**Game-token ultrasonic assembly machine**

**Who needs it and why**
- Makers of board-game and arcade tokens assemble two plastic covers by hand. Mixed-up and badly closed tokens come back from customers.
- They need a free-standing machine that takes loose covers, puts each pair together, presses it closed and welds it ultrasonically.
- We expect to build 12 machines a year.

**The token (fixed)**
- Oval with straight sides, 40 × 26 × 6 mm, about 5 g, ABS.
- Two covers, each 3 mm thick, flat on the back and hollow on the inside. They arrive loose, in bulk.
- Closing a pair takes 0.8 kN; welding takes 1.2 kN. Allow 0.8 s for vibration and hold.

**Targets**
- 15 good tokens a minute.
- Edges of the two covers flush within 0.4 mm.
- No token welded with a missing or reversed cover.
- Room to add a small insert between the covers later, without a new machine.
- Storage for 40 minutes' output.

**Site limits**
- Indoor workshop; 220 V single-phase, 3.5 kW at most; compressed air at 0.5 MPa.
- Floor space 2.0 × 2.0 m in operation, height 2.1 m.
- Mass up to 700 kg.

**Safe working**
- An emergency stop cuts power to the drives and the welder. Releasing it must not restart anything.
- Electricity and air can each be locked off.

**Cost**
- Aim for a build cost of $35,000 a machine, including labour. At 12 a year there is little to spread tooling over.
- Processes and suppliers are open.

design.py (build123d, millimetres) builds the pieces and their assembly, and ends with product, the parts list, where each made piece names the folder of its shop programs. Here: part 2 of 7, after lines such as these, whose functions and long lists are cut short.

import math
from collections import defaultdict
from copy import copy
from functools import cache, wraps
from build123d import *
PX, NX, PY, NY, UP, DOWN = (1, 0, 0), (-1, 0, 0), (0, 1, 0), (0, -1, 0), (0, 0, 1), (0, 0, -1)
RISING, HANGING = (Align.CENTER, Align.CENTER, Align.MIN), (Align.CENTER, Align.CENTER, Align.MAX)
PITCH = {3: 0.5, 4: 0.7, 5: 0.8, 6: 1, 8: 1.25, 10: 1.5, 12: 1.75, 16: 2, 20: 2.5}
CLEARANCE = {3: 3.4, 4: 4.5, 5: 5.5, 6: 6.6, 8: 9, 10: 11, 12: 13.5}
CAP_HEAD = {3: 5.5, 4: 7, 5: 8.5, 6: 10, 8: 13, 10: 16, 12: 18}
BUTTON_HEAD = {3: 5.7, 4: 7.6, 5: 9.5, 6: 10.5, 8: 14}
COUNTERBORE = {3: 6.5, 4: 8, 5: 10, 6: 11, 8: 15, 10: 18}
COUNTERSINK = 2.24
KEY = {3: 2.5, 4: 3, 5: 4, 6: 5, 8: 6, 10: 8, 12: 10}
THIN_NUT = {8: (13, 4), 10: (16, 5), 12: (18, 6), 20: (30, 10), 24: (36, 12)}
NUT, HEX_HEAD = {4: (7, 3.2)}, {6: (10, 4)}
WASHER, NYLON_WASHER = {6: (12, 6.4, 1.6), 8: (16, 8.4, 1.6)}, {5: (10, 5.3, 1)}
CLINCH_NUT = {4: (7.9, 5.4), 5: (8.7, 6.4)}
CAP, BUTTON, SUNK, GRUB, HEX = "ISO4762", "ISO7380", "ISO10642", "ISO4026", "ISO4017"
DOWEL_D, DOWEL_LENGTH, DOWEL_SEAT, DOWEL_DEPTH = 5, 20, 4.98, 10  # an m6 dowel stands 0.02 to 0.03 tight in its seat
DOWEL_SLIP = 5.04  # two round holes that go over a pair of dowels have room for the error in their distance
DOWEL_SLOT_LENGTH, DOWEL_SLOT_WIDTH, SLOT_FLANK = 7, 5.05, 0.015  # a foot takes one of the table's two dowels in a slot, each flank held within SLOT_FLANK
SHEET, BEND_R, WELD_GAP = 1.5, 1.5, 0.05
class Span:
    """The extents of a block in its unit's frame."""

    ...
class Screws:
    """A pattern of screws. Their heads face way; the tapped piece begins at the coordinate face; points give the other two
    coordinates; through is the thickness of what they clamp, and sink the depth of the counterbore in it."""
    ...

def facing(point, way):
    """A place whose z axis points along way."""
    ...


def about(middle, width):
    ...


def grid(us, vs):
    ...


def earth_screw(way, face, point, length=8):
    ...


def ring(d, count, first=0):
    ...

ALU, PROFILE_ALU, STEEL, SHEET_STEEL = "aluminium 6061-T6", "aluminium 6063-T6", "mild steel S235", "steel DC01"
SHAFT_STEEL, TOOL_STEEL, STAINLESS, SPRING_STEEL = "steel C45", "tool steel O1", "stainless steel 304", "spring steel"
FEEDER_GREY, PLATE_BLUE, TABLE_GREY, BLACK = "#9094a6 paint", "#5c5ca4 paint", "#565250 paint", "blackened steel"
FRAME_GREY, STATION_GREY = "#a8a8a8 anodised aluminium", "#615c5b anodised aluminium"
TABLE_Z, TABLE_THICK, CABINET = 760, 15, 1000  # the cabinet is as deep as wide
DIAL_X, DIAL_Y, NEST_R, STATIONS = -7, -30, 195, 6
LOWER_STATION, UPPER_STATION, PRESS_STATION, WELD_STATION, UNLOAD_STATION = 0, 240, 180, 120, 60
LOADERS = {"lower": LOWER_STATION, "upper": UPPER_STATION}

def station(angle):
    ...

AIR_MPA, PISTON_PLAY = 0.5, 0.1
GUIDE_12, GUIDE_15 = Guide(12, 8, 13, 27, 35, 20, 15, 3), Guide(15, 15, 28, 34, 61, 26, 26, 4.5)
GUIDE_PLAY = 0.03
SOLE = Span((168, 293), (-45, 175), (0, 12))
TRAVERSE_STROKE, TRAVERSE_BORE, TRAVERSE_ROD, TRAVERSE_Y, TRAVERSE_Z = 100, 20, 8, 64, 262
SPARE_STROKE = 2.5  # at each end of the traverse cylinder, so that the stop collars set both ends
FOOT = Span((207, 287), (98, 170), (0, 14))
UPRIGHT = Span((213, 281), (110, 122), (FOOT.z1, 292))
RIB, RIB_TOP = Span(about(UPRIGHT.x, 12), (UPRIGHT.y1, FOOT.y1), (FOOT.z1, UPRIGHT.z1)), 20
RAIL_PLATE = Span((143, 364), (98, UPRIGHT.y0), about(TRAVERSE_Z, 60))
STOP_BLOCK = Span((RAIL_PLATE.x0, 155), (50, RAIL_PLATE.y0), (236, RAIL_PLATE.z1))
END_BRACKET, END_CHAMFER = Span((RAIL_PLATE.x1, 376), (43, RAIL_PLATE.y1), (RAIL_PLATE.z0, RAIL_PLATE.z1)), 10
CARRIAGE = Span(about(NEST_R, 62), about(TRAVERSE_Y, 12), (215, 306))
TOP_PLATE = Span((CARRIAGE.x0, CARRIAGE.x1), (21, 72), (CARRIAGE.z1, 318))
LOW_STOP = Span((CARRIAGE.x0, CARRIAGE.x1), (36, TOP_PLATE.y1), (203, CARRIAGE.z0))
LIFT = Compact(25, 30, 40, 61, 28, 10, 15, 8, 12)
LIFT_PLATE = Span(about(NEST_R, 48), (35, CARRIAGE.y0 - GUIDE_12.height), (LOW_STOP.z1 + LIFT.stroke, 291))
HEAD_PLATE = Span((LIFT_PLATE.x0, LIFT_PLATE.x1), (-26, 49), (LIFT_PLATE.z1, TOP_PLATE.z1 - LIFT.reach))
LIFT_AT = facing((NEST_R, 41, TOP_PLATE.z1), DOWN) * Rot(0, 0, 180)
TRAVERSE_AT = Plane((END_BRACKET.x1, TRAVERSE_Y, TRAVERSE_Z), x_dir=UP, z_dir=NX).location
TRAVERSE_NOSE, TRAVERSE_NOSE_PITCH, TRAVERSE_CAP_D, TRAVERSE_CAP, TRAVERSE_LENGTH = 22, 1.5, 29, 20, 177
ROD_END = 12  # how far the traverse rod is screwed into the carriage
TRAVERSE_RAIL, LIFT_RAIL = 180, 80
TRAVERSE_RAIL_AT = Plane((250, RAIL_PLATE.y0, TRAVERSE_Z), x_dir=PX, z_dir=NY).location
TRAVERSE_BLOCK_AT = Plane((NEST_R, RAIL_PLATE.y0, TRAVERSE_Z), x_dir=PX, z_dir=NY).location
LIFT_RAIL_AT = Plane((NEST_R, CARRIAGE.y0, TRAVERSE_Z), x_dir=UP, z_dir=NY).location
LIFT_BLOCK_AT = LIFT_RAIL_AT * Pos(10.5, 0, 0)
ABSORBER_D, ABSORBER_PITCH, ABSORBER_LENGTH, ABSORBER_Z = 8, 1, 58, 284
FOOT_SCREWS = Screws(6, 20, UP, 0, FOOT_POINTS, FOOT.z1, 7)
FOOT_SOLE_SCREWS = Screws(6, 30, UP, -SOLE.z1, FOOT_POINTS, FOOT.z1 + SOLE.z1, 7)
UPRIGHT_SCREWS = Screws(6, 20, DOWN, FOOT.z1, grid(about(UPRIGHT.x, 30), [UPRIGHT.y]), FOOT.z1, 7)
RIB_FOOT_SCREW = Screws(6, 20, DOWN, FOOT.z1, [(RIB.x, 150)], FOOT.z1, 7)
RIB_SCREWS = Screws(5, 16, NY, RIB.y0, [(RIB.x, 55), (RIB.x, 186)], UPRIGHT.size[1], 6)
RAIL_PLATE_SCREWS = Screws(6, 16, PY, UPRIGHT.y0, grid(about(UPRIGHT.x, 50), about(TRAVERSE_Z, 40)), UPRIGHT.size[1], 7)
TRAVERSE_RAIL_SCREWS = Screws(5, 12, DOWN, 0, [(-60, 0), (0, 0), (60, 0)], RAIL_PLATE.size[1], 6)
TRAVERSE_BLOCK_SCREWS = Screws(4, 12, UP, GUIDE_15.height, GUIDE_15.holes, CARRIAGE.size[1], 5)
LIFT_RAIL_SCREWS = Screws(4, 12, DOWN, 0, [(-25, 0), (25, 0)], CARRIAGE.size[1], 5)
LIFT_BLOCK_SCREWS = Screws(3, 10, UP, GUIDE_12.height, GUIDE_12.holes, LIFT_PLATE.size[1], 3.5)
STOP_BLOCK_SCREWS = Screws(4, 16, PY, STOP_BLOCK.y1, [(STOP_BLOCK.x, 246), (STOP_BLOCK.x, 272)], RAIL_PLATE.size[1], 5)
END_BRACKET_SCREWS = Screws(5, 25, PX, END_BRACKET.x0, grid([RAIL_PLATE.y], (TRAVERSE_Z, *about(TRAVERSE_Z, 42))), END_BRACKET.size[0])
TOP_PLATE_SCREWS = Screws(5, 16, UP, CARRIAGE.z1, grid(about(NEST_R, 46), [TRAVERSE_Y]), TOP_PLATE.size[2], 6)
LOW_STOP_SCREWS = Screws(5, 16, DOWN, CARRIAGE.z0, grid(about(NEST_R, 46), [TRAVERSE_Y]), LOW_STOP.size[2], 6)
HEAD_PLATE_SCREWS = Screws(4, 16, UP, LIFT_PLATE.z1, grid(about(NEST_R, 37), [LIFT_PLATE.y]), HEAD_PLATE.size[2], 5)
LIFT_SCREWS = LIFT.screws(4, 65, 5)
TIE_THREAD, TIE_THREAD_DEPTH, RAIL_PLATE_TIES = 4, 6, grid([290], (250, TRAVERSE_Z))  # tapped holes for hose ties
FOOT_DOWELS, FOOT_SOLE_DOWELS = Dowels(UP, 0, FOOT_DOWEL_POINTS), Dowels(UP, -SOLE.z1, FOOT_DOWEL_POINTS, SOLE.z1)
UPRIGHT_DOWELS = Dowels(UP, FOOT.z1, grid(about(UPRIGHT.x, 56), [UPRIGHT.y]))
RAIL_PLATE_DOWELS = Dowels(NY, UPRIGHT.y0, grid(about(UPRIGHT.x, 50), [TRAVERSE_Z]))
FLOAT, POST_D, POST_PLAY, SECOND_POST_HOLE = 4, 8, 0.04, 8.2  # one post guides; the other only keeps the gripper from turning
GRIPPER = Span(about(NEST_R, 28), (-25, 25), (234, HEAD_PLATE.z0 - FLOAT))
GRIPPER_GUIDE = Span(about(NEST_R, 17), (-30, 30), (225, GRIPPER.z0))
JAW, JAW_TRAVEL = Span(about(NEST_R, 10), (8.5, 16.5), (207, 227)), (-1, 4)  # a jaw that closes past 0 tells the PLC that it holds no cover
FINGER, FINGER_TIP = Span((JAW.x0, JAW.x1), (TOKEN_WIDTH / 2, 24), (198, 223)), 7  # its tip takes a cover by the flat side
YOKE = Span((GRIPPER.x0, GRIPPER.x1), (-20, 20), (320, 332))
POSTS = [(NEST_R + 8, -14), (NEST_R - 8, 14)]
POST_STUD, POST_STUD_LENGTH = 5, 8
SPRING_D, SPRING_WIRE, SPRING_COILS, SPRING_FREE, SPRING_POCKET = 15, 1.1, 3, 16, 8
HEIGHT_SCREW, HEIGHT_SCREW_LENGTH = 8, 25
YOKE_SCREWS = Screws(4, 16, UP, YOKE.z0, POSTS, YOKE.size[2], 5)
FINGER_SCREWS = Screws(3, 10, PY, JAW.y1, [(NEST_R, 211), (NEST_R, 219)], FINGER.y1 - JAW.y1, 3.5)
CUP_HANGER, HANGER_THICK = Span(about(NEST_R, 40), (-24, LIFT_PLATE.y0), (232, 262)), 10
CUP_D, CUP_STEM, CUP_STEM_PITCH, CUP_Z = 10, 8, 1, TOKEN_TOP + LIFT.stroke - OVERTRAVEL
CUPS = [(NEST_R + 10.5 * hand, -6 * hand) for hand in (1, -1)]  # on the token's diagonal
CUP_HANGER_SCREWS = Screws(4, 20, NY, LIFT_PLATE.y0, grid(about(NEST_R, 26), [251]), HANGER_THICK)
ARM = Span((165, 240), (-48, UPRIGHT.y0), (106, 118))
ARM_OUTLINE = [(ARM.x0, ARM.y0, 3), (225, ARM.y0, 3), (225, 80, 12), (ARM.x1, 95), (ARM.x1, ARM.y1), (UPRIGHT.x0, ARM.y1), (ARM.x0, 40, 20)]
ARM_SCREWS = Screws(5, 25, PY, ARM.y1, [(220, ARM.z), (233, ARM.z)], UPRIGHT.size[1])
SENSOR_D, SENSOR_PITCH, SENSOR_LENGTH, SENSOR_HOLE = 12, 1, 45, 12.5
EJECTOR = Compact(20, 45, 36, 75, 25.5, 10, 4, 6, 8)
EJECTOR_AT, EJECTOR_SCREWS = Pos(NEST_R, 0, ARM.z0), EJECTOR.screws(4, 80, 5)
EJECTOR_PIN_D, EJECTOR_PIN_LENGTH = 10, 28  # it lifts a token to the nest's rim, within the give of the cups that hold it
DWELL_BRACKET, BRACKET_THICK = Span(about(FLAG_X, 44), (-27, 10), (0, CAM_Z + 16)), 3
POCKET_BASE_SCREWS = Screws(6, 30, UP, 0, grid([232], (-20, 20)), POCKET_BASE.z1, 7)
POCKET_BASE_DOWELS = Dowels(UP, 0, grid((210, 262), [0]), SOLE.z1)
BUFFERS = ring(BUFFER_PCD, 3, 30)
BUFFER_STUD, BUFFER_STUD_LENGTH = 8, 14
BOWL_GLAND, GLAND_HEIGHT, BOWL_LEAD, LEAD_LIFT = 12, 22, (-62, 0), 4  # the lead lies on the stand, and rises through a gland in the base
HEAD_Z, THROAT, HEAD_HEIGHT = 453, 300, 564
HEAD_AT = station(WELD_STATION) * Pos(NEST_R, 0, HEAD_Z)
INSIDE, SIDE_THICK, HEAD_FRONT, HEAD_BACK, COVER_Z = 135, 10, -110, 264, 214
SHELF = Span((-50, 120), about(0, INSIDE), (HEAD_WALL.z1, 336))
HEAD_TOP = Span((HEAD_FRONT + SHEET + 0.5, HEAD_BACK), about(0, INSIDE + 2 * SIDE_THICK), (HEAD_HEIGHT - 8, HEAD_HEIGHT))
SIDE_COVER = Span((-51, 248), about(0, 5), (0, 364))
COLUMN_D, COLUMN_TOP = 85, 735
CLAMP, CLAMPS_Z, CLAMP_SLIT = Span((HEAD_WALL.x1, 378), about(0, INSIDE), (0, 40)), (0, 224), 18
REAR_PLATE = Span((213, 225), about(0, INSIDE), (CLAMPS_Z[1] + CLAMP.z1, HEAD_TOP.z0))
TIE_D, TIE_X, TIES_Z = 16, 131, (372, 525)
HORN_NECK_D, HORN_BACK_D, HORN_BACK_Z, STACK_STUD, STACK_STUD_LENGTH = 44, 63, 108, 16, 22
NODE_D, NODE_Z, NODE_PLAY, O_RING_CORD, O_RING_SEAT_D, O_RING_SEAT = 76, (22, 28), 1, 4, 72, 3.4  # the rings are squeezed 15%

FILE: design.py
def side_screws(hand):
    """One side's screws, by what they go into: shelf, a clamp, tie rods, rear plate, and the side plate under the top, its cover and the front cover."""
    way, inner, outer = (0, hand, 0), hand * INSIDE / 2, hand * HEAD_TOP.y1
    through_plate = lambda d, length, points: Screws(d, length, way, inner, points, SIDE_THICK, kind=SUNK)
    return {"shelf": through_plate(6, 20, grid((-10, 45), [SHELF.z])), "clamp": through_plate(6, 20, grid((160, 220), [CLAMP.z])),
            "ties": through_plate(5, 20, grid([TIE_X], TIES_Z)), "rear": through_plate(5, 20, grid([REAR_PLATE.x], TIES_Z)),
            "top": Screws(4, 16, UP, HEAD_TOP.z0, grid((-60, 200), [hand * 72]), HEAD_TOP.size[2], kind=SUNK),
            "cover": Screws(5, 12, way, outer, [(156, 343), (-31, 347), (238, 238), (238, 20), (108, 20)], SIDE_COVER.size[1], kind=BUTTON),
            "front": Screws(4, 8, way, outer, grid([-86], (238, 387, 540)), SHEET, kind=BUTTON)}


SIDES = {hand: side_screws(hand) for hand in (1, -1)}

# Column, from its axis at the table, square to the cabinet
COLUMN_AT = Pos(*tuple((HEAD_AT * Pos(THROAT, 0, 0)).position)[:2], TABLE_Z)
WELDER_SOLE, WELDER_FOOT = Span((-240, 180), (-96, 96), (0, 15)), Span((-172, 172), (-88, 88), (15, 35))
SOCKET_D, SOCKET_TOP = 125, 208
WELDER_FOOT_SCREWS = Screws(12, 50, UP, 0, grid((-145, 145), (-52, 52)), WELDER_FOOT.z1, kind=SUNK)
SOCKET_SCREWS = Screws(10, 35, DOWN, WELDER_FOOT.z1, ring((SOCKET_D + COLUMN_D) / 2, 4, 45), WELDER_FOOT.size[2], kind=SUNK)
COLUMN_SCREWS = Screws(10, 35, DOWN, WELDER_FOOT.z1, ring(44, 2), WELDER_FOOT.size[2], kind=SUNK)

# Frames of 40 x 40 profile. An end screw's head lies in the slot of the post, and is reached through a hole across the post.
PROFILE, SLOT, SLOT_LIP, SLOT_DEPTH, SLOT_WIDE, SLOT_FLOOR, CORE_BORE, KEY_HOLE = 40, 8.2, 4, 10, 20, 12, 6.8, 8
CORNER_VOID, CORNER_R = (11.5, 18), 1.5
END_SCREW = Screws(8, 20, DOWN, 0, [(0, 0)], SLOT_LIP, kind=BUTTON)
END_THREAD, POST_THREAD = 19, 14
CABINET_POST, STAND_POST, STAND, STAND_TOP = 640, 515, 600, 6
FRAME_TOP = TABLE_Z - TABLE_THICK
FRAME_Z0 = FRAME_TOP - CABINET_POST
CORNER_PLATE, CABINET_CORNER, STAND_CORNER = 16, 230, 108
STEM_D, STEM_TOP, STEM_BORE, PAD_D = 16, 180, 16.5, 100
INNER_FOOT = (40, 40)  # from a post's axis: the cabinet's right feet stand here, clear of the stand's
T_NUT = Span((-9, 9), (-8, 8), (-SLOT_LIP - 4.5, -SLOT_LIP))
TABLE_CHAMFER = 8
TABLE_SCREWS = Screws(8, 25, UP, FRAME_TOP, grid(about(0, CABINET - PROFILE), about(0, CABINET - PROFILE)), TABLE_THICK, kind=SUNK)
STAND_TOP_SCREWS = Screws(8, 16, UP, -STAND_TOP, grid(about(0, STAND - PROFILE), about(0, STAND - PROFILE)), STAND_TOP, kind=SUNK)
BUFFER_SCREWS = Screws(BUFFER_STUD, 16, DOWN, 0, BUFFERS, STAND_TOP)


def corner_screws(side):
    """Under a corner plate, from the axis of its post."""
    reach = side - PROFILE
    return Screws(8, 25, DOWN, 0, [(reach, 0), (0, reach)], CORNER_PLATE, kind=SUNK)


# Doors, from the middle of the cabinet's front; the rear is alike
DOOR_GAP, DOOR_DEPTH = 3, 24
DOOR = Span((PROFILE / 2 + DOOR_GAP, CABINET / 2 - PROFILE - DOOR_GAP), (0, DOOR_DEPTH), (FRAME_Z0 + PROFILE + 1, FRAME_TOP - PROFILE - 1))
PIVOT, PIVOT_D, PIVOT_LENGTH, PIVOT_HOLE = (DOOR.x1 - 25, 12), 5, 10, 5.2
PULL = Span(about(71, 44), (SHEET, 16), about(DOOR.z, 92))
PULL_SCREWS = Screws(4, 10, NY, SHEET, grid([PULL.x], about(DOOR.z, 104)), SHEET, kind=BUTTON)
DOOR_FLIP = Pos(0, 0, DOOR.z) * Rot(0, 180, 0) * Pos(0, 0, -DOOR.z)
LOCK_AT, LOCK_D, LOCK_PLUG, LOCK_SQUARE, LOCK_TURN = facing((50, 0, DOOR.z + 110), NY), 19, 10, 7, 90  # on the door of the controls' bay
LOCK_CAM = Span((-42, 8), (-8, 8), (-PROFILE - 2.2, -PROFILE - 0.2))  # behind the mullion
LOCK_SCREW = Screws(4, 6, DOWN, LOCK_CAM.z0, [(0, 0)], 0, kind=BUTTON)
LOCK_STOP, LOCK_PLAY = Span((0, 7), (-1, 1), (-20, -16)), 0.05  # a lug on the plug runs in a quarter slot
CATCH = Span((-48, 48), (PROFILE, PROFILE + 4), about(600, 20))
CATCH_SCREW = Screws(5, 12, PY, PROFILE, [(0, CATCH.z)], CATCH.size[1])
DOOR_EARTH = facing((DOOR.x1 - SHEET, 13, DOOR.z), NX)
DOOR_SWING, STAND_AWAY = 120, 600  # the left stand is drawn away before the front doors are opened
STAND_BODIES = {LOWER_STATION: "frame", UPPER_STATION: "left stand"}

# Side panels and floor
SIDE_PANEL = Span((CABINET / 2, CABINET / 2 + SHEET), about(0, CABINET - 8), (FRAME_Z0 + 4, FRAME_TOP - 4))
PANEL_SCREWS = Screws(5, 10, PX, SIDE_PANEL.x0, grid((-330, 330), (FRAME_Z0 + PROFILE / 2, FRAME_TOP - PROFILE / 2)), SHEET, kind=BUTTON)
PANEL_EARTH = facing((SIDE_PANEL.x0, -20, 620), NX)
FAN, FAN_HOLES, FAN_BORE, GUARD_THICK = Span((CABINET / 2 - 38, CABINET / 2), about(-200, 120), about(540, 120)), 105, 114, 2  # in the left wall
FAN_SCREWS = Screws(4, 12, PX, FAN.x1, grid(about(FAN.y, FAN_HOLES), about(FAN.z, FAN_HOLES)), SHEET + GUARD_THICK, kind=BUTTON)
VENTS, VENT = (-250, 290, 12, 14), (160, 6)  # in the right wall: middle, count and pitch; one slot
SWITCH = Span((CABINET / 2 - 76, CABINET / 2), about(-250, 45), about(580, 45))
SWITCH_PLATE, SWITCH_HOLES, SWITCH_SHAFT_HOLE = Span((SIDE_PANEL.x1, SIDE_PANEL.x1 + 3), about(SWITCH.y, 48), about(SWITCH.z, 48)), 36, 10
SWITCH_SCREWS = Screws(4, 16, PX, SWITCH.x1, grid(about(SWITCH.y, SWITCH_HOLES), about(SWITCH.z, SWITCH_HOLES)), SWITCH_PLATE.x1 - SWITCH.x1, kind=BUTTON)
FLOOR, FLOOR_LIP = Span(about(0, CABINET - 2), about(0, CABINET - 2 * PROFILE - 4), (FRAME_Z0 + PROFILE, FRAME_Z0 + PROFILE + 2)), 30
FLOOR_EARTH, TABLE_EARTH = Pos(-85, 330, FLOOR.z1), earth_screw(DOWN, FRAME_TOP, (-420, 260))
FLOOR_SCREWS = Screws(5, 10, UP, FLOOR.z0, grid(about(0, CABINET - PROFILE), (-250, 250)), FLOOR.size[2], kind=BUTTON)

# Screen, from its post's axis at the table
SCREEN_AT = Pos(326, -380, TABLE_Z) * Rot(0, 0, 55)
POST_TUBE_D, POST_WALL, POST_Z, POST_FLANGE_D, POST_HUB_D, POST_PCD = 42, 3, (10, 296), 88, 56, 72
POST_FOOT_TOP, POST_HEAD_Z, POST_BORE, SPANNER_HOLE = 62, (262, 296, 318), 32, 4
CASE = Span((-150, 150), (-50, 50), (324, 524))
SCREEN, SCREEN_CUT, SCREEN_BODY = Span((-132, 80), (CASE.y0 - 8, CASE.y0), about(CASE.z, 160)), (197, 143), 32
BUTTON_X, BUTTON_STEP, BUTTON_BARREL = 112, 55, 22
POST_FOOT_SCREWS = Screws(6, 20, UP, 0, ring(POST_PCD, 4, 45), POST_Z[0], kind=SUNK)
CASE_SCREWS = Screws(5, 25, DOWN, CASE.z0 + SHEET, ring(POST_PCD, 4, 45), CASE.z0 + SHEET - POST_HEAD_Z[1], 10)
SCREEN_SCREWS = Screws(4, 6, PY, CASE.y0, grid(about(SCREEN.x, 150), about(SCREEN.z, 152)), SHEET, kind=BUTTON)
CASE_LIP, CASE_BACK_SCREWS = 18, [Screws(4, 8, way, z, grid((-110, 110), [CASE.y1 - 11]), 2 * SHEET, kind=BUTTON) for way, z in ((UP, CASE.z1 - 2 * SHEET), (DOWN, CASE.z0 + 2 * SHEET))]
POST_SET_SCREW, POST_SET_Z, POST_SET_WAYS, POST_SEAT_D = 6, (36, 282), (NX, PY), POST_TUBE_D + 0.6

# The backplate walls off the cabinet's rear, and a divider parts that in two: on the left the controls, behind a locked door; on the right the tote and the valves
BACKPLATE, BACKPLATE_FOOT, DEVICE_FLANGE, DEVICE_FLANGE_THICK = Span(about(0, CABINET - 6), (56, 60), (FLOOR.z1, 700)), 60, 12, 4
BACKPLATE_SCREWS = Screws(4, 6, DOWN, FLOOR.z1, grid([*about(0, 840), *about(0, 280)], [BACKPLATE.y0 - 36]), FLOOR.size[2], kind=BUTTON)
STAY, STAY_THICK, STAY_HOLE = Span((-12, 12), (BACKPLATE.y0 - 4, 100), (664, FRAME_TOP)), 4, 5.5  # two stays tie its top to the table
STAYS = [Pos(x, 0, 0) for x in about(0, 856)]
STAY_SCREWS = Screws(4, 8, NY, BACKPLATE.y0, grid([0], (674, 690)), STAY_THICK, kind=BUTTON)
STAY_TOP_SCREW = Screws(4, 20, UP, FRAME_TOP, [(0, 88)], TABLE_THICK, kind=SUNK)
DIVIDER = Span((-6, 18), (BACKPLATE.y1, CABINET / 2 - CATCH.y1 - CATCH_SCREW.d - 1), (FLOOR.z1, FRAME_TOP - 2))
DIVIDER_AT = Pos(DIVIDER.x1, DIVIDER.y, DIVIDER.z) * Rot(0, 0, 90)
DIVIDER_WINDOW, WINDOW_R = Span((DIVIDER.x1 - SHEET, DIVIDER.x1), (100, 200), (700, 730)), 10  # for hoses and leads, with a rubber edge
DIVIDER_SCREWS = Screws(4, 6, PY, BACKPLATE.y1, grid([DIVIDER.x0 + 10], (200, 440, 680)), SHEET, kind=BUTTON)
DIVIDER_FOOT_SCREWS = Screws(4, 8, DOWN, FLOOR.z1, grid([DIVIDER.x0 + 10], (240, 420)), FLOOR.size[2], kind=BUTTON)
DIVIDER_EARTH = facing((DIVIDER.x1 - SHEET, 260, 600), NX)
GENERATOR = Span((-420, -100), (190, 440), (FLOOR.z1, FLOOR.z1 + 120))  # its timers face the door
GENERATOR_SCREWS = Screws(6, 10, DOWN, FLOOR.z1, grid(about(GENERATOR.x, 260), about(GENERATOR.y, 190)), FLOOR.size[2], kind=BUTTON)
TOTE = Span((60, 300), (140, 330), (FLOOR.z1, FLOOR.z1 + 180))
GLAND_D, GLAND_AT, SILENCER_AT = 16, (SWITCH.x0 + 16, SWITCH.y), (400, 90)
# Three rows of devices, with a duct for 220 V between the lower two and one for 24 V between the upper two; both lead to a riser
LOW_ROW, MAINS_DUCT, MID_ROW, SIGNAL_DUCT, TOP_ROW = 275, 375, 465, 555, 645
DUCT_SIDE, DUCT_WALL, DUCT_SLOT, DUCT_PITCH, DUCT_SLOTS = 60, 2, 12, 20, 19
RISER = Span(about(-45, DUCT_SIDE), (BACKPLATE.y1, BACKPLATE.y1 + DUCT_SIDE), (MAINS_DUCT - 45, 670))
DUCT = Span((RISER.x0 - DUCT_SLOTS * DUCT_PITCH, RISER.x0), (RISER.y0, RISER.y1), about(0, DUCT_SIDE))
DUCTS = [Pos(0, 0, z) for z in (MAINS_DUCT, SIGNAL_DUCT)]
SLOTS_X = [DUCT.x0 + (k + 0.5) * DUCT_PITCH for k in range(DUCT_SLOTS)]
DUCT_SCREWS = Screws(4, 6, PY, BACKPLATE.y1, grid(about(DUCT.x, 320), [0]), DUCT_WALL, kind=BUTTON)
RISER_SCREWS = Screws(4, 6, PY, BACKPLATE.y1, grid([RISER.x], about(RISER.z, 280)), DUCT_WALL, kind=BUTTON)
DIN_WIDTH, DIN_HEIGHT, DIN_BASE, DIN_THICK, DIN_STANDOFF = 35, 7.5, 27, 1, 2  # EN 60715 TS35
DIN_BARB, DIN_ARM, DIN_ARM_LENGTH = 0.6, 1.5, 20
DIN_RAILS = {MID_ROW: DUCT.size[0], TOP_ROW: 290}  # their lengths, from the ducts' left end
# name: what is bought, grams, width, depth, height, and where each copy hangs (x, z); those in a row that has a rail clip onto it
DEVICES = {
    "Valve manifold": ("manifold of fifteen 5/2 valves with exhaust throttles and a dump valve, 24 V 1 W each, with a vacuum ejector and one common exhaust", 2150, 330, 60, 70, [(270, 560)]),
    "PLC": ("PLC, 36 inputs and 24 transistor outputs, with an 8-input extension, 24 V", 750, 210, 75, 90, [(-345, TOP_ROW)]),
    "Safety relay": ("two-channel safety relay with monitored manual reset, 24 V", 220, 45, 110, 100, [(-195, TOP_ROW)]),
    "Power supply": ("power supply 220 V to 24 V 5 A", 600, 40, 110, 100, [(-435, MID_ROW)]),
    "Contactor": ("contactor 25 A with a mirror contact, 24 V coil", 350, 45, 85, 78, [(-375, MID_ROW)]),
    "Branch breaker": ("circuit breaker, one pole, 6 A", 115, 18, 70, 80, [(-325, MID_ROW)]),
    "Terminal block": ("terminal strip, 24 ways with earth bar, 25 A", 260, 150, 45, 45, [(-235, MID_ROW)]),
    "Leakage breaker": ("residual-current circuit breaker with overload trip, 6 A, 30 mA", 200, 36, 70, 80, [(-135, MID_ROW)]),
    "Breaker": ("circuit breaker, two poles, 20 A", 230, 36, 70, 80, [(-95, MID_ROW)]),
    "Speed controller": ("speed controller with brake output for a 120 W single-phase motor", 450, 60, 100, 100, [(-425, LOW_ROW)]),
    "Feeder controller": ("variable-frequency feeder controller 220 V 1.5 A, 40 to 120 Hz, with a 24 V run input", 520, 70, 80, 90, [(x, LOW_ROW) for x in (-345, -265, -185, -105)]),
}
BOARD, BOARD_HOLES, BOARD_STANDOFF, BOARD_AT = (90, 56, 1.6), (80, 46), 10, (-120, TOP_ROW)
BOARD_PLACE = Plane((BOARD_AT[0], BACKPLATE.y1 + BOARD_STANDOFF, BOARD_AT[1]), x_dir=NX, z_dir=PY).location
BOARD_SCREWS = Screws(3, 6, UP, 0, grid(about(0, BOARD_HOLES[0]), about(0, BOARD_HOLES[1])), BOARD[2])
BOARD_TERMINALS, SPACER_STUD = [(-34, 0), *grid([34], (13, 0, -13))], 5  # the supply's, then the three fused branches
BACKPLATE_EARTH = earth_screw(PY, BACKPLATE.y1, (RISER.x - 40, 185), 6)
LUGGED = {name: device[5] for name, device in DEVICES.items() if device[5][0][1] not in DIN_RAILS}


def device_screws(name, x=0, z=0):
    height = DEVICES[name][4]
    return Screws(4, 8, PY, BACKPLATE.y1, grid([x], about(z, height + DEVICE_FLANGE)), DEVICE_FLANGE_THICK, kind=BUTTON)


def din_screws(row):
    return Screws(4, 6, PY, BACKPLATE.y1, grid((DUCT.x0 + 20, DUCT.x0 + DIN_RAILS[row] - 20), [row]), DIN_THICK, kind=BUTTON)


# Air service unit on the table, about the dial's axis
AIR_SET, AIR_BOWLS_X, AIR_BOWL_D = Span((-395, -281), (-205, -165), (92, 132)), (-347, -301), 36
SHUT_OFF_X, PADLOCK_HOLE = -380, 5  # a padlock keeps the machine vented
AIR_PORT, AIR_BORE, DRY_PORT = 11.8, 8, (sum(AIR_BOWLS_X) / 2, AIR_SET.y, AIR_SET.z1)
AIR_BRACKET = Span((-340, -300), (AIR_SET.y1, -125), (0, AIR_SET.z1))
AIR_BRACKET_SCREWS = Screws(5, 12, UP, 0, grid(about(AIR_BRACKET.x, 22), [AIR_BRACKET.y1 - 12]), BRACKET_THICK)
AIR_SET_SCREWS = Screws(5, 12, PY, AIR_SET.y1, grid(about(AIR_BRACKET.x, 22), [AIR_SET.z]), BRACKET_THICK)

# Bushes in the table for hoses and leads
BUSH_D, BUSH_PITCH, BUSH_BORE = 32, 1.5, 26
BUSHES = {
    "lower": station(LOWER_STATION) * Pos(333, 140, 0), "upper": station(UPPER_STATION) * Pos(333, 140, 0), "unload": station(UNLOAD_STATION) * Pos(333, 140, 0),
    "lower feeder": station(LOWER_STATION) * Pos(333, 0, 0), "upper feeder": station(UPPER_STATION) * Pos(333, 0, 0),
    "press": station(PRESS_STATION) * Pos(241, -100, 0), "air": station(PRESS_STATION) * Pos(241, 100, 0),
    "anvil": station(WELD_STATION) * Pos(195, 115, 0), "welder": station(WELD_STATION) * Pos(340, 110, 0),
}

# Each bowl's lead is plugged into the table
SOCKETS = [station(angle) * Pos(333, 55, 0) for angle in LOADERS.values()]
SOCKET_THREAD, SOCKET_PITCH, SOCKET_NOSE, SOCKET_NOSE_Z, BOWL_PLUG_TOP = 20, 1.5, 18, (3, 13), 45

# Hoses and leads run from the riser and the valves to a loom under the table, and along it to the bushes
# Their push-in fittings, the sensors' plugs and the ties that hold them to bushes and uprights are left out
HOSE, WIDE_HOSE, MAIN_HOSE, EXHAUST = ((d, "#4878c0 plastic") for d in (4, 6, 8, 10))
SIGNAL, FIBRE, POWER, MAINS, EARTH = (3, "#404040 rubber"), (2, "black plastic"), (6, "#404040 rubber"), (9, "#404040 rubber"), (3, "#80b020 plastic")
LOOM_Y, LOOM_Z, CABLE_BEND = 165, DIVIDER_WINDOW.z, 3.6
BUSH_LANES = ring(19, 9) + ring(7, 3)
DUCT_LANES, RISER_LANES, WINDOW_LANES = range(74, 115, 10), [RISER.x + x for x in (14, 7, 0)], range(116, 185, 6)
BEFORE_DIVIDER, PAST_BELT, PAST_CHUTE, WINDOW_SIDES = Vector(0, 10), Vector(260, 20), Vector(260, LOOM_Y), (-10, 45)
LOW_LANE_Y, LOOP_Z = 96, 335  # at a manipulator: past its upright, and over its rail


# -------------------- Pieces --------------------
# Each piece is built about its own origin. HOME says where that origin lies in the piece's unit, so that the features below
# can be placed by the unit's sizes, and a screw pattern gives the holes of both pieces that it joins.
PIECES, HOME, MAKERS, THREADS, BENCH = {}, {}, {}, defaultdict(list), []


def register(name, at, words):
    def keep(build):
        @cache
        @wraps(build)
        def make():
            BENCH.append(name)
            shape = build()
            shape.label = BENCH.pop()
            return shape

        PIECES[name], HOME[name], MAKERS[name] = words, Vector(getattr(at, "centre", at)), make
        return make

    return keep


def made(name, material, finish, at=(0, 0, 0), **words):
    return register(name, at, {"folder": name.lower().replace(" ", "_").replace("-", "_"), "material": material, "finish": finish, **words})


def bought(name, sold_as, finish, grams, at=(0, 0, 0), material=STEEL, **words):
    return register(name, at, {"bought": sold_as, "finish": finish, "material": material, "grams": grams, **words})


def own(*places):
    """Places of the unit, as seen from the origin of the piece in hand."""
    return Locations(*(Pos(-HOME[BENCH[-1]]) * (p if isinstance(p, Location) else Pos(p)) for p in places))


def block(span, mode=Mode.ADD):
    with own(span.centre):
        Box(*span.size, mode=mode)


def boss(d, length, way, *points):
    with own(*(facing(p, way) for p in points)):
        Cylinder(d / 2, length, align=RISING)


def drill(d, depth, way, *points):
    """Holes whose mouths lie at the points and face way."""
    with own(*(facing(p, way) for p in points)):
        Cylinder(d / 2, depth, align=HANGING, mode=Mode.SUBTRACT)


def twist_drill(d, depth, way, *points):
    """Holes that end in a drill's point."""
    drill(d, depth, way, *points)
    with own(*(facing(p, way) * Pos(0, 0, -depth) for p in points)):
        Cone(0, d / 2, 0.3 * d, align=HANGING, mode=Mode.SUBTRACT)


def list_thread(male, d, pitch, place, length):
    start, end = (tuple(round(v, 3) for v in (place * Pos(0, 0, z)).position - HOME[BENCH[-1]]) for z in (0, length))
    THREADS[BENCH[-1]].append({"male": male, "d": d, "pitch": pitch, "from": start, "to": end})


def stud(d, length, way, point, pitch=None):
    """An outside thread that starts at the point and runs along way."""
    boss(d, length, way, point)
    list_thread(True, d, pitch or PITCH[d], facing(point, way), length)


def necked_stud(d, length, way, point):
    """A turned stud, with a relief groove at its shoulder."""
    neck = round(4 * PITCH[d]) / 2
    boss(round(d - 1.4 * PITCH[d], 1), neck, way, point)
    stud(d, length - neck, way, Vector(point) + Vector(way) * neck)


def metal_behind(place, d):
    """How thick the piece in hand is behind a place, along the wall of a hole."""
    wall, solid = Pos(-HOME[BENCH[-1]]) * place * Pos(0.48 * d, 0, 0), BuildPart._get_context().part.solids()[0]
    spots = [(wall.inverse() * Pos(p)).position.Z for p, _ in solid.find_intersection_points(Axis(wall))]
    return min(-z for z in spots if z < -0.5)


def tap_at(d, depth, places, pitch=None):
    """Tapped holes: blind ones are drilled two pitches deeper than the thread, and those that would nearly break out go through."""
    pitch = pitch or PITCH[d]
    core, drilled, cuts = round((d - pitch) * 10 + 0.01) / 10, depth + 2 * pitch, defaultdict(list)
    for place in places:
        thick = metal_behind(place, d)
        cuts[round(thick, 3) if thick < drilled + 0.3 * d + 1 else None].append(place)
    for thick, group in cuts.items():
        with own(*(place * Pos(0, 0, 0.2) for place in group)):
            Cylinder(d / 2, thick + 0.4 if thick else depth + 0.2, align=HANGING, mode=Mode.SUBTRACT)
            if not thick:
                Cylinder(core / 2, drilled + 0.2, align=HANGING, mode=Mode.SUBTRACT)
        for place in group:
            list_thread(False, d, pitch, place, -(thick or depth))


def thread(d, depth, way, *points, pitch=None):
    tap_at(d, depth, [facing(p, way) for p in points], pitch)


def tap(*patterns):
    """The tapped holes of screw patterns."""
    for p in patterns:
        tap_at(p.d, p.length - p.grip + 2 * PITCH[p.d], p.faces)


def clear(*patterns, d=None):
    """The clearance holes of screw patterns, with their counterbores or countersinks."""
    for p in patterns:
        with own(*(face * Pos(0, 0, -0.5) for face in p.faces)):
            Cylinder((d or CLEARANCE[p.d]) / 2, p.through + 1, align=RISING, mode=Mode.SUBTRACT)
        with own(*(face * Pos(0, 0, p.grip) for face in p.faces)):
            if p.sink:
                Cylinder(COUNTERBORE[p.d] / 2, p.sink + 0.5, align=RISING, mode=Mode.SUBTRACT)
            if p.kind == SUNK:
                Cone(p.d / 2, COUNTERSINK * p.d / 2, (COUNTERSINK - 1) * p.d / 2, align=HANGING, mode=Mode.SUBTRACT)


def ream(d, depth, places):
    """Reamed holes; those that would nearly break out go through."""
    for place in places:
        thick, way = metal_behind(place, d), tuple(Plane(place).z_dir)
        drill(d, thick, way, place.position) if thick < depth + d else twist_drill(d, depth, way, place.position)


def dowel_seats(*patterns):
    """The holes that dowels are pressed into."""
    for p in patterns:
        ream(DOWEL_SEAT, p.seated + 2, p.faces)


def dowel_holes(*patterns, d=DOWEL_D):
    """The holes by which a piece slips over dowels."""
    for p in patterns:
        ream(d, p.length - p.seated - p.through + 2, [face * Pos(0, 0, p.through) * Rot(180, 0, 0) for face in p.faces])


def dowel_slot_and_hole(p):
    """A reamed hole over the second dowel of a pair places the piece; a slot over the first points at that hole, and only keeps the piece from turning."""
    slot, hole = (face * Pos(0, 0, p.through) * Rot(180, 0, 0) for face in p.faces)
    ream(DOWEL_D, p.length - p.seated - p.through + 2, [hole])
    with BuildSketch(Plane(slot.position - HOME[BENCH[-1]], x_dir=hole.position - slot.position, z_dir=Plane(slot).z_dir)) as sketch:
        SlotOverall(DOWEL_SLOT_LENGTH, DOWEL_SLOT_WIDTH)
    extrude(sketch.sketch, -metal_behind(slot, DOWEL_D), mode=Mode.SUBTRACT)


def outline(plane, points):
    """A sketch through the origin of the piece in hand; points are two of the unit's coordinates, with a corner radius if it has one."""
    shift = plane.to_local_coords(HOME[BENCH[-1]])
    corners = [(p[0] - shift.X, p[1] - shift.Y) for p in points]
    with BuildSketch(plane) as sketch:
        Polygon(*corners, align=None)
        for corner, p in zip(corners, points):
            if len(p) > 2:
                fillet(sketch.vertices().sort_by_distance(corner)[0], p[2])
    return sketch.sketch


def slab(plane, points, thickness):
    extrude(outline(plane, points), thickness / 2, both=True)


def turned(points):
    """A solid of revolution about z, from (radius, z) corners."""
    revolve(outline(Plane.XZ, points), Axis.Z)


def hexagon(flats, z0, z1, mode=Mode.ADD):
    with BuildSketch(Plane.XY.offset(z0)) as sketch:
        RegularPolygon(flats / 2, 6, major_radius=False)
    extrude(sketch.sketch, z1 - z0, mode=mode)


def folded(plane, line, width, thickness=SHEET, radius=BEND_R):
    """Sheet bent along a line of corners that runs through the middle of its thickness, reaching width / 2 to each side of the plane."""
    with BuildSketch(plane) as sketch:
        with BuildLine():
            FilletPolyline(*line, radius=radius + thickness / 2)
        faces = [Face(Wire([inner, Edge.make_line(inner @ 1, outer @ 1), outer, Edge.make_line(outer @ 0, inner @ 0)]))
                 for inner, outer in ((beside(e, thickness / 2), beside(e, -thickness / 2)) for e in sketch.pending_edges)]
        add([face if face.normal_at().Z > 0 else -face for face in faces])
    extrude(sketch.sketch, width / 2, both=True)


def beside(edge, distance):
    a, m, b = (edge @ u + (edge % u).cross(Vector(UP)) * distance for u in (0, 0.5, 1))
    return Edge.make_line(a, b) if edge.geom_type == GeomType.LINE else Edge.make_three_point_arc(a, m, b)


def tray(width, height, depth):
    """A panel with its face on y = 0 and four flanges folded back."""
    relief = SHEET + BEND_R
    w, h, face = (width - SHEET) / 2, (height - SHEET) / 2, SHEET / 2
    folded(Plane.XY, [(-w, depth), (-w, face), (w, face), (w, depth)], height - 2 * relief)
    folded(Plane.YZ, [(depth, -h), (face, -h), (face, h), (depth, h)], width - 2 * relief)


# Standard parts, by their catalogue names
def standard(name, sold_as, build, finish):
    if name not in PIECES:
        register(name, (0, 0, 0), {"bought": sold_as, "finish": finish})(build)
    return name


def make_screw(kind, d, length):
    r, top = d / 2, {CAP: d, BUTTON: 0.55 * d}.get(kind, 0)
    head = {CAP: lambda: [(r, 0), (CAP_HEAD[d] / 2, 0), (CAP_HEAD[d] / 2, top), (0, top)],
            BUTTON: lambda: [(r, 0), (BUTTON_HEAD[d] / 2, 0), (BUTTON_HEAD[d] / 2, 0.15 * top), (0.4 * BUTTON_HEAD[d], 0.55 * top), (0.45 * d, top), (0, top)],
            SUNK: lambda: [(r, -(COUNTERSINK - 1) * r), (COUNTERSINK * r, 0), (0, 0)],
            GRUB: lambda: [(r, 0), (0, 0)]}[kind]()
    with BuildPart() as part:
        turned([(0, -length), (r, -length), *head])
        hexagon(KEY[d] if kind == CAP else 0.55 * d, top - 0.4 * d, top, Mode.SUBTRACT)
    return part.part


def make_bolt(d, length):
    flats, head = HEX_HEAD[d]
    with BuildPart() as part:
        hexagon(flats, 0, head)
        boss(d, length, DOWN, (0, 0, 0))
    return part.part


def make_nut(d, flats, thick):
    with BuildPart() as part:
        hexagon(flats, 0, thick)
        Hole(d / 2)
    return part.part


def make_sleeve(outside, bore, z0, z1):
    with BuildPart() as part:
        boss(outside, z1 - z0, UP, (0, 0, z0))
        if bore:
            Hole(bore / 2)
    return part.part


def make_clinch_nut(d):
    body, shank = CLINCH_NUT[d]
    with BuildPart() as part:
        turned([(d / 2, -0.9), (shank / 2, -0.9), (shank / 2, 0), (body / 2, 0), (body / 2, 2), (d / 2, 2)])
    return part.part


def screw(kind, d, length):
    word = {CAP: "Cap screw", BUTTON: "Button screw", SUNK: "Countersunk screw", GRUB: "Set screw", HEX: "Hexagon bolt"}[kind]
    build = lambda: make_bolt(d, length) if kind == HEX else make_screw(kind, d, length)
    return standard(f"{word} M{d}x{length}", f"{kind} M{d}x{length}", build, "zinc steel" if kind == BUTTON else BLACK)


def washer(d):
    return standard(f"Washer M{d}", f"ISO7089 M{d}", lambda: make_sleeve(*WASHER[d][:2], 0, WASHER[d][2]), "zinc steel")


def nylon_washer(d):
    return standard(f"Nylon washer M{d}", f"NYLON M{d}", lambda: make_sleeve(*NYLON_WASHER[d][:2], 0, NYLON_WASHER[d][2]), "white plastic")


def nut(d):
    return standard(f"Nut M{d}", f"ISO4032 M{d}", lambda: make_nut(d, *NUT[d]), "zinc steel")


def clinch_stud(d, length):
    return standard(f"Clinch stud M{d}x{length}", f"STUD M{d}x{length}", lambda: make_sleeve(d, 0, 0, length), "zinc steel")


def thin_nut(d, pitch=None):
    size = f"M{d}x{pitch}" if pitch else f"M{d}"
    return standard(f"Thin nut {size}", f"ISO4035 {size}", lambda: make_nut(d, *THIN_NUT[d]), "zinc steel")


def clinch_nut(d):
    return standard(f"Clinch nut M{d}", f"CLINCH M{d}", lambda: make_clinch_nut(d), "zinc steel")


def dowel(length=DOWEL_LENGTH):
    return standard("Dowel" if length == DOWEL_LENGTH else "Long dowel", f"ISO2338 {DOWEL_D}x{length}", lambda: make_sleeve(DOWEL_D, 0, 0, length), "steel")


def make_o_ring():
    with BuildPart() as part:
        Torus((HORN_BACK_D + O_RING_CORD) / 2, O_RING_CORD / 2)
    return part.part


def o_ring():
    return standard("O-ring", f"ORING {HORN_BACK_D}x{O_RING_CORD}", make_o_ring, "black rubber")


def make_small_gland():
    with BuildPart() as part:
        turned([(0, -8), (6, -8), (6, 5.5), (8.35, 5.5), (8.35, 16), (6, GLAND_HEIGHT), (0, GLAND_HEIGHT)])
        hexagon(15, 0, 3.5)
        Hole(3.2)
    return part.part


def small_gland():
    return standard("Bowl gland", f"GLAND M{BOWL_GLAND}", make_small_gland, "black plastic")


def cylinder_body(c, screws):
    groove = min(4, c.side / 10)
    with BuildPart() as part:
        Box(c.side, c.side, c.length, align=HANGING)
        chamfer(part.edges().filter_by(Axis.Z), c.side / 20)
        with PolarLocations(c.side / 2, 4), Locations(*((0, y) for y in about(0, 0.36 * c.side))):  # switch grooves
            Box(2 * groove, groove, 2 * c.length, mode=Mode.SUBTRACT)
        with PolarLocations(c.side / 2, 4):  # the faces are relieved between their corners
            Box(groove / 2, 0.6 * c.side, 2 * c.length, mode=Mode.SUBTRACT)
        drill(c.bore, c.length - 2 * c.cap, UP, (0, 0, -c.cap))
        drill(c.rod + PISTON_PLAY, c.length if c.tail else c.cap, UP, (0, 0, 0))
        drill(5, 4, PY, *c.ports)
        clear(screws)
    return part.part


def cylinder_rod(c):
    piston, back = c.length - 2 * c.cap - c.stroke, c.cap - c.length
    with BuildPart() as part:
        boss(c.bore - PISTON_PLAY, piston, UP, (0, 0, back))
        boss(c.rod, c.reach - back, UP, (0, 0, back))
        stud(c.thread, c.thread_length, UP, (0, 0, c.reach))
        if c.tail:
            boss(c.rod, c.cap + c.tail, DOWN, (0, 0, back))
    return part.part


def rail_section(g, play=0):
    half, waist, top = g.rail / 2 + play, 0.38 * g.rail + play, g.rail_height + play
    side = [(half, 0), (half, 0.45 * top), (waist, 0.58 * top), (waist, 0.7 * top), (half, 0.83 * top), (half, top)]
    return outline(Plane.YZ, side + [(-y, z) for y, z in side[::-1]])


def guide_rail(g, length, screws):
    with BuildPart() as part:
        extrude(rail_section(g), length / 2, both=True)
        tap(screws)
    return part.part


def guide_block(g, screws):
    with BuildPart() as part:
        block(Span(about(0, g.length), about(0, 2 * g.rail if g.flange else g.width), (g.lift, g.height)))
        if g.flange:
            block(Span(about(0, 0.7 * g.length), about(0, g.width), (g.height - g.flange, g.height)))
        extrude(rail_section(g, GUIDE_PLAY), g.length, both=True, mode=Mode.SUBTRACT)
        (clear if g.flange else tap)(screws)
    return part.part

# Manipulator
@made("Sole plate", STEEL, BLACK, SOLE)
def make_sole_plate():
    with BuildPart() as part:
        Box(*SOLE.size)
        chamfer(part.edges().filter_by(Axis.Z), 5)
        clear(*(p.moved(Pos(0, 0, SOLE.z1)) for p in (FOOT_SOLE_SCREWS, FOOT_SOLE_DOWELS)), POCKET_BASE_SCREWS, POCKET_BASE_DOWELS)
    return part.part


@made("Manipulator foot", ALU, STATION_GREY, FOOT)
def make_manipulator_foot():
    with BuildPart() as part:
        Box(*FOOT.size)
        chamfer(part.edges().filter_by(Axis.Z), 4)
        dowel_slot_and_hole(FOOT_DOWELS)
        dowel_seats(UPRIGHT_DOWELS)
        clear(FOOT_SCREWS, UPRIGHT_SCREWS, RIB_FOOT_SCREW)
    return part.part


@made("Upright", ALU, STATION_GREY, UPRIGHT)
def make_upright():
    with BuildPart() as part:
        Box(*UPRIGHT.size)
        tap(UPRIGHT_SCREWS)
        dowel_holes(UPRIGHT_DOWELS, d=DOWEL_SLIP)
        dowel_seats(RAIL_PLATE_DOWELS)
        clear(RIB_SCREWS, RAIL_PLATE_SCREWS, ARM_SCREWS.moved(Pos(0, 0, 0), Pos(0, 0, -SOLE.z1)))
    return part.part


@made("Upright rib", ALU, STATION_GREY, RIB)
def make_upright_rib():
    with BuildPart() as part:
        slab(Plane.YZ, [(RIB.y0, RIB.z0), (RIB.y1, RIB.z0), (RIB.y0 + RIB_TOP, RIB.z1), (RIB.y0, RIB.z1)], RIB.size[0])
        tap(RIB_SCREWS, RIB_FOOT_SCREW)
    return part.part


@made("Rail plate", ALU, STATION_GREY, RAIL_PLATE)
def make_rail_plate():
    with BuildPart() as part:
        Box(*RAIL_PLATE.size)
        tap(RAIL_PLATE_SCREWS, END_BRACKET_SCREWS)
        thread(TIE_THREAD, TIE_THREAD_DEPTH, PY, *((x, RAIL_PLATE.y1, z) for x, z in RAIL_PLATE_TIES))
        dowel_holes(RAIL_PLATE_DOWELS, d=DOWEL_SLIP)
        clear(TRAVERSE_RAIL_SCREWS.moved(TRAVERSE_RAIL_AT), STOP_BLOCK_SCREWS)
    return part.part


@made("Stop block", ALU, "#c8b010 anodised aluminium", STOP_BLOCK)
def make_stop_block():
    with BuildPart() as part:
        Box(*STOP_BLOCK.size)
        tap(STOP_BLOCK_SCREWS)
        thread(ABSORBER_D, STOP_BLOCK.size[0], NX, (STOP_BLOCK.x0, TRAVERSE_Y, ABSORBER_Z), pitch=ABSORBER_PITCH)
    return part.part


@made("End bracket", ALU, "#d8876a anodised aluminium", END_BRACKET)
def make_end_bracket():
    with BuildPart() as part:
        Box(*END_BRACKET.size)
        chamfer(part.edges().filter_by(Axis.X).group_by(Axis.Y)[0], END_CHAMFER)
        clear(END_BRACKET_SCREWS)
        drill(TRAVERSE_NOSE + 0.5, END_BRACKET.size[0], PX, TRAVERSE_AT.position)
        thread(ABSORBER_D, END_BRACKET.size[0], PX, (END_BRACKET.x1, TRAVERSE_Y, ABSORBER_Z), pitch=ABSORBER_PITCH)
    return part.part


@made("Carriage", STEEL, BLACK, CARRIAGE)
def make_carriage():
    with BuildPart() as part:
        Box(*CARRIAGE.size)
        tap(TOP_PLATE_SCREWS, LOW_STOP_SCREWS)
        thread(TRAVERSE_ROD, ROD_END + 2, PX, (CARRIAGE.x1, TRAVERSE_Y, TRAVERSE_Z))
        clear(TRAVERSE_BLOCK_SCREWS.moved(TRAVERSE_BLOCK_AT), LIFT_RAIL_SCREWS.moved(LIFT_RAIL_AT))
    return part.part


@made("Carriage top", ALU, STATION_GREY, TOP_PLATE)
def make_carriage_top():
    with BuildPart() as part:
        Box(*TOP_PLATE.size)
        tap(LIFT_SCREWS.moved(LIFT_AT))
        clear(TOP_PLATE_SCREWS)
        drill(LIFT.rod + 3, TOP_PLATE.size[2], UP, LIFT_AT.position)
    return part.part


@made("Lift stop", ALU, "#10b4b4 anodised aluminium", LOW_STOP)
def make_lift_stop():
    with BuildPart() as part:
        Box(*LOW_STOP.size)
        clear(LOW_STOP_SCREWS)
    return part.part


@made("Lift plate", ALU, STATION_GREY, LIFT_PLATE)
def make_lift_plate():
    with BuildPart() as part:
        Box(*LIFT_PLATE.size)
        tap(HEAD_PLATE_SCREWS, CUP_HANGER_SCREWS)
        clear(LIFT_BLOCK_SCREWS.moved(LIFT_BLOCK_AT))
    return part.part


@made("Head plate", ALU, "#a862cc anodised aluminium", HEAD_PLATE)
def make_head_plate():
    with BuildPart() as part:
        Box(*HEAD_PLATE.size)
        clear(HEAD_PLATE_SCREWS)
        thread(LIFT.thread, LIFT.thread_length, UP, (NEST_R, LIFT_AT.position.Y, HEAD_PLATE.z1))
        for d, (x, y) in zip((POST_D, SECOND_POST_HOLE), POSTS):
            drill(d, HEAD_PLATE.size[2], UP, (x, y, HEAD_PLATE.z1))
        drill(SPRING_D + 1, SPRING_POCKET, DOWN, (NEST_R, 0, HEAD_PLATE.z0))
    return part.part


@made("Float post", "phosphor bronze", "phosphor bronze")
def make_float_post():
    length, r = YOKE.z0 - GRIPPER.z1, (POST_D - POST_PLAY) / 2
    with BuildPart() as part:
        turned([(0, 0), (r - 0.4, 0), (r, 0.4), (r, length - 0.4), (r - 0.4, length), (0, length)])
        necked_stud(POST_STUD, POST_STUD_LENGTH, DOWN, (0, 0, 0))
        thread(YOKE_SCREWS.d, 11, UP, (0, 0, length))
    return part.part


@made("Float yoke", ALU, "#c8720e anodised aluminium", YOKE)
def make_float_yoke():
    with BuildPart() as part:
        Box(*YOKE.size)
        clear(YOKE_SCREWS)
        thread(HEIGHT_SCREW, YOKE.size[2], UP, (NEST_R, 0, YOKE.z1))
    return part.part


@made("Float spring", SPRING_STEEL, "steel")
def make_float_spring():
    return make_sleeve(SPRING_D, SPRING_D - 2 * SPRING_WIRE, 0, SPRING_POCKET + FLOAT)


@made("Finger", TOOL_STEEL, "#b8946c steel", FINGER)
def make_finger():
    with BuildPart() as part:
        Box(*FINGER.size)
        block(Span((FINGER.x0, FINGER.x1), (FINGER.y0, JAW.y1), (FINGER.z0 + FINGER_TIP, FINGER.z1)), Mode.SUBTRACT)
        clear(FINGER_SCREWS)
    return part.part


@made("Cup hanger", ALU, "#c49cb8 anodised aluminium", CUP_HANGER)
def make_cup_hanger():
    h, t = CUP_HANGER, HANGER_THICK
    with BuildPart() as part:
        slab(Plane.YZ, [(h.y0, h.z0), (h.y1, h.z0), (h.y1, h.z1), (h.y1 - t, h.z1), (h.y1 - t, h.z0 + t), (h.y0, h.z0 + t)], h.size[0])
        clear(CUP_HANGER_SCREWS)
        thread(CUP_STEM, t, DOWN, *((x, y, h.z0) for x, y in CUPS), pitch=CUP_STEM_PITCH)
    return part.part


@made("Nest arm", ALU, "#dcdcdc anodised aluminium", ARM)
def make_nest_arm():
    with BuildPart() as part:
        slab(Plane.XY, ARM_OUTLINE, ARM.size[2])
        tap(ARM_SCREWS, EJECTOR_SCREWS.moved(EJECTOR_AT))
        drill(SENSOR_HOLE, ARM.size[2], UP, (NEST_R, 0, ARM.z1))
    return part.part


@made("Ejector pin", "stainless steel 303", "stainless steel")
def make_ejector_pin():
    r, length = EJECTOR_PIN_D / 2, EJECTOR_PIN_LENGTH
    with BuildPart() as part:
        turned([(0, 0), (r, 0), (r, length - 1), (r - 1, length), (0, length)])
        thread(EJECTOR.thread, EJECTOR.thread_length + 2, DOWN, (0, 0, 0))
    return part.part


TRAVERSE_NAME = f"round air cylinder MA{TRAVERSE_BORE} x {TRAVERSE_STROKE + 2 * SPARE_STROKE:g} with two reed switches"
TRAVERSE_PORTS = [(0, TRAVERSE_CAP_D / 2, z) for z in (-TRAVERSE_CAP / 2, TRAVERSE_CAP / 2 - TRAVERSE_LENGTH)]
PISTON, PISTON_FRONT = 12, -TRAVERSE_CAP - 4


@bought("Traverse cylinder", TRAVERSE_NAME, "stainless steel", 210, material=STAINLESS)
def make_traverse_cylinder():
    with BuildPart() as part:
        boss(TRAVERSE_BORE + 2, TRAVERSE_LENGTH + TRAVERSE_CAP, DOWN, (0, 0, 0))
        boss(TRAVERSE_CAP_D, TRAVERSE_CAP, DOWN, (0, 0, 0), (0, 0, TRAVERSE_CAP - TRAVERSE_LENGTH))
        boss(TRAVERSE_BORE + 4, 7, DOWN, (0, 0, PISTON_FRONT - 3), (0, 0, PISTON_FRONT - TRAVERSE_STROKE - 5))  # switch bands
        stud(TRAVERSE_NOSE, TRAVERSE_CAP, UP, (0, 0, 0), TRAVERSE_NOSE_PITCH)
        drill(TRAVERSE_BORE, TRAVERSE_STROKE + 2 * SPARE_STROKE + PISTON, UP, (0, 0, PISTON_FRONT + SPARE_STROKE))
        drill(TRAVERSE_ROD + PISTON_PLAY, TRAVERSE_CAP - PISTON_FRONT, UP, (0, 0, TRAVERSE_CAP))
        drill(9, 4, PY, *TRAVERSE_PORTS)
        drill(7, 3, NY, *((x, -y, z) for x, y, z in TRAVERSE_PORTS))  # cushion needles
    return part.part


@bought("Traverse rod", TRAVERSE_NAME, "chrome", 85)
def make_traverse_rod():
    tip = END_BRACKET.x1 - CARRIAGE.x1 + ROD_END
    with BuildPart() as part:
        boss(TRAVERSE_BORE - PISTON_PLAY, PISTON, DOWN, (0, 0, PISTON_FRONT))
        boss(TRAVERSE_ROD, tip - PISTON_FRONT, UP, (0, 0, PISTON_FRONT))
        stud(TRAVERSE_ROD, 20, DOWN, (0, 0, tip))
    return part.part


def ring_nut(d, pitch, flats, thick):
    with BuildPart() as part:
        hexagon(flats, 0, thick)
        thread(d, thick, UP, (0, 0, thick), pitch=pitch)
    return part.part


@bought("Nose nut", "thin nut M22x1.5", "zinc steel", 15)
def make_nose_nut():
    return ring_nut(TRAVERSE_NOSE, TRAVERSE_NOSE_PITCH, 29, 6)


@bought("Shock absorber", "shock absorber M8x1, 6 mm stroke, with stop collar", "nickel", 14)
def make_shock_absorber():
    with BuildPart() as part:
        boss(ABSORBER_D - 1.5, 6, UP, (0, 0, 0))
        stud(ABSORBER_D, ABSORBER_LENGTH - 6, UP, (0, 0, 6), ABSORBER_PITCH)
    return part.part


@bought("Lift cylinder", LIFT.name, "aluminium", 190, material=ALU)
def make_lift_cylinder():
    return cylinder_body(LIFT, LIFT_SCREWS)


@bought("Lift rod", LIFT.name, "chrome", 55)
def make_lift_rod():
    return cylinder_rod(LIFT)


@bought("Ejector cylinder", EJECTOR.name, "aluminium", 170, material=ALU)
def make_ejector_cylinder():
    return cylinder_body(EJECTOR, EJECTOR_SCREWS)


@bought("Ejector rod", EJECTOR.name, "chrome", 50)
def make_ejector_rod():
    return cylinder_rod(EJECTOR)


@bought("Traverse rail", "linear guide HGH15CA on a 180 rail", "steel", 260)
def make_traverse_rail():
    return guide_rail(GUIDE_15, TRAVERSE_RAIL, TRAVERSE_RAIL_SCREWS)


@bought("Traverse block", "linear guide HGH15CA on a 180 rail", "steel", 180)
def make_traverse_block():
    return guide_block(GUIDE_15, TRAVERSE_BLOCK_SCREWS)


@bought("Lift rail", "miniature linear guide MGN12C on an 80 rail", "steel", 52)
def make_lift_rail():
    return guide_rail(GUIDE_12, LIFT_RAIL, LIFT_RAIL_SCREWS)


@bought("Lift block", "miniature linear guide MGN12C on an 80 rail", "steel", 34)
def make_lift_block():
    return guide_block(GUIDE_12, LIFT_BLOCK_SCREWS)


GRIPPER_NAME = "parallel gripper air cylinder 20 x 10, with two reed switches"
JAW_HEAD = Span((JAW.x0 - 1.5, JAW.x1 + 1.5), (JAW.y0 - 2, JAW.y1 + 2), (JAW.z1, JAW.z1 + 5))
GRIPPER_PORTS = [(GRIPPER.x1, 8, z) for z in (248, 272)]


@bought("Gripper", GRIPPER_NAME, "#b8a090 aluminium", 205, GRIPPER, ALU)
def make_gripper():
    with BuildPart() as part:
        Box(*GRIPPER.size)
        fillet(part.edges().filter_by(Axis.Z), 5)
        block(GRIPPER_GUIDE)
        for s in (JAW, JAW_HEAD):
            for hand in (1, -1):
                way = sorted((hand * (s.y0 + JAW_TRAVEL[0]), hand * (s.y1 + JAW_TRAVEL[1])))
                block(Span(about(s.x, s.size[0] + 2 * GUIDE_PLAY), way, about(s.z, s.size[2] + 2 * GUIDE_PLAY)), Mode.SUBTRACT)
        thread(POST_STUD, POST_STUD_LENGTH + 2, UP, *((x, y, GRIPPER.z1) for x, y in POSTS))
        drill(5, 4, PX, *GRIPPER_PORTS)
    return part.part


@bought("Gripper jaw", GRIPPER_NAME, "#7070b8 steel", 15, JAW)
def make_gripper_jaw():
    with BuildPart() as part:
        Box(*JAW.size)
        block(JAW_HEAD)
        tap(FINGER_SCREWS)
    return part.part
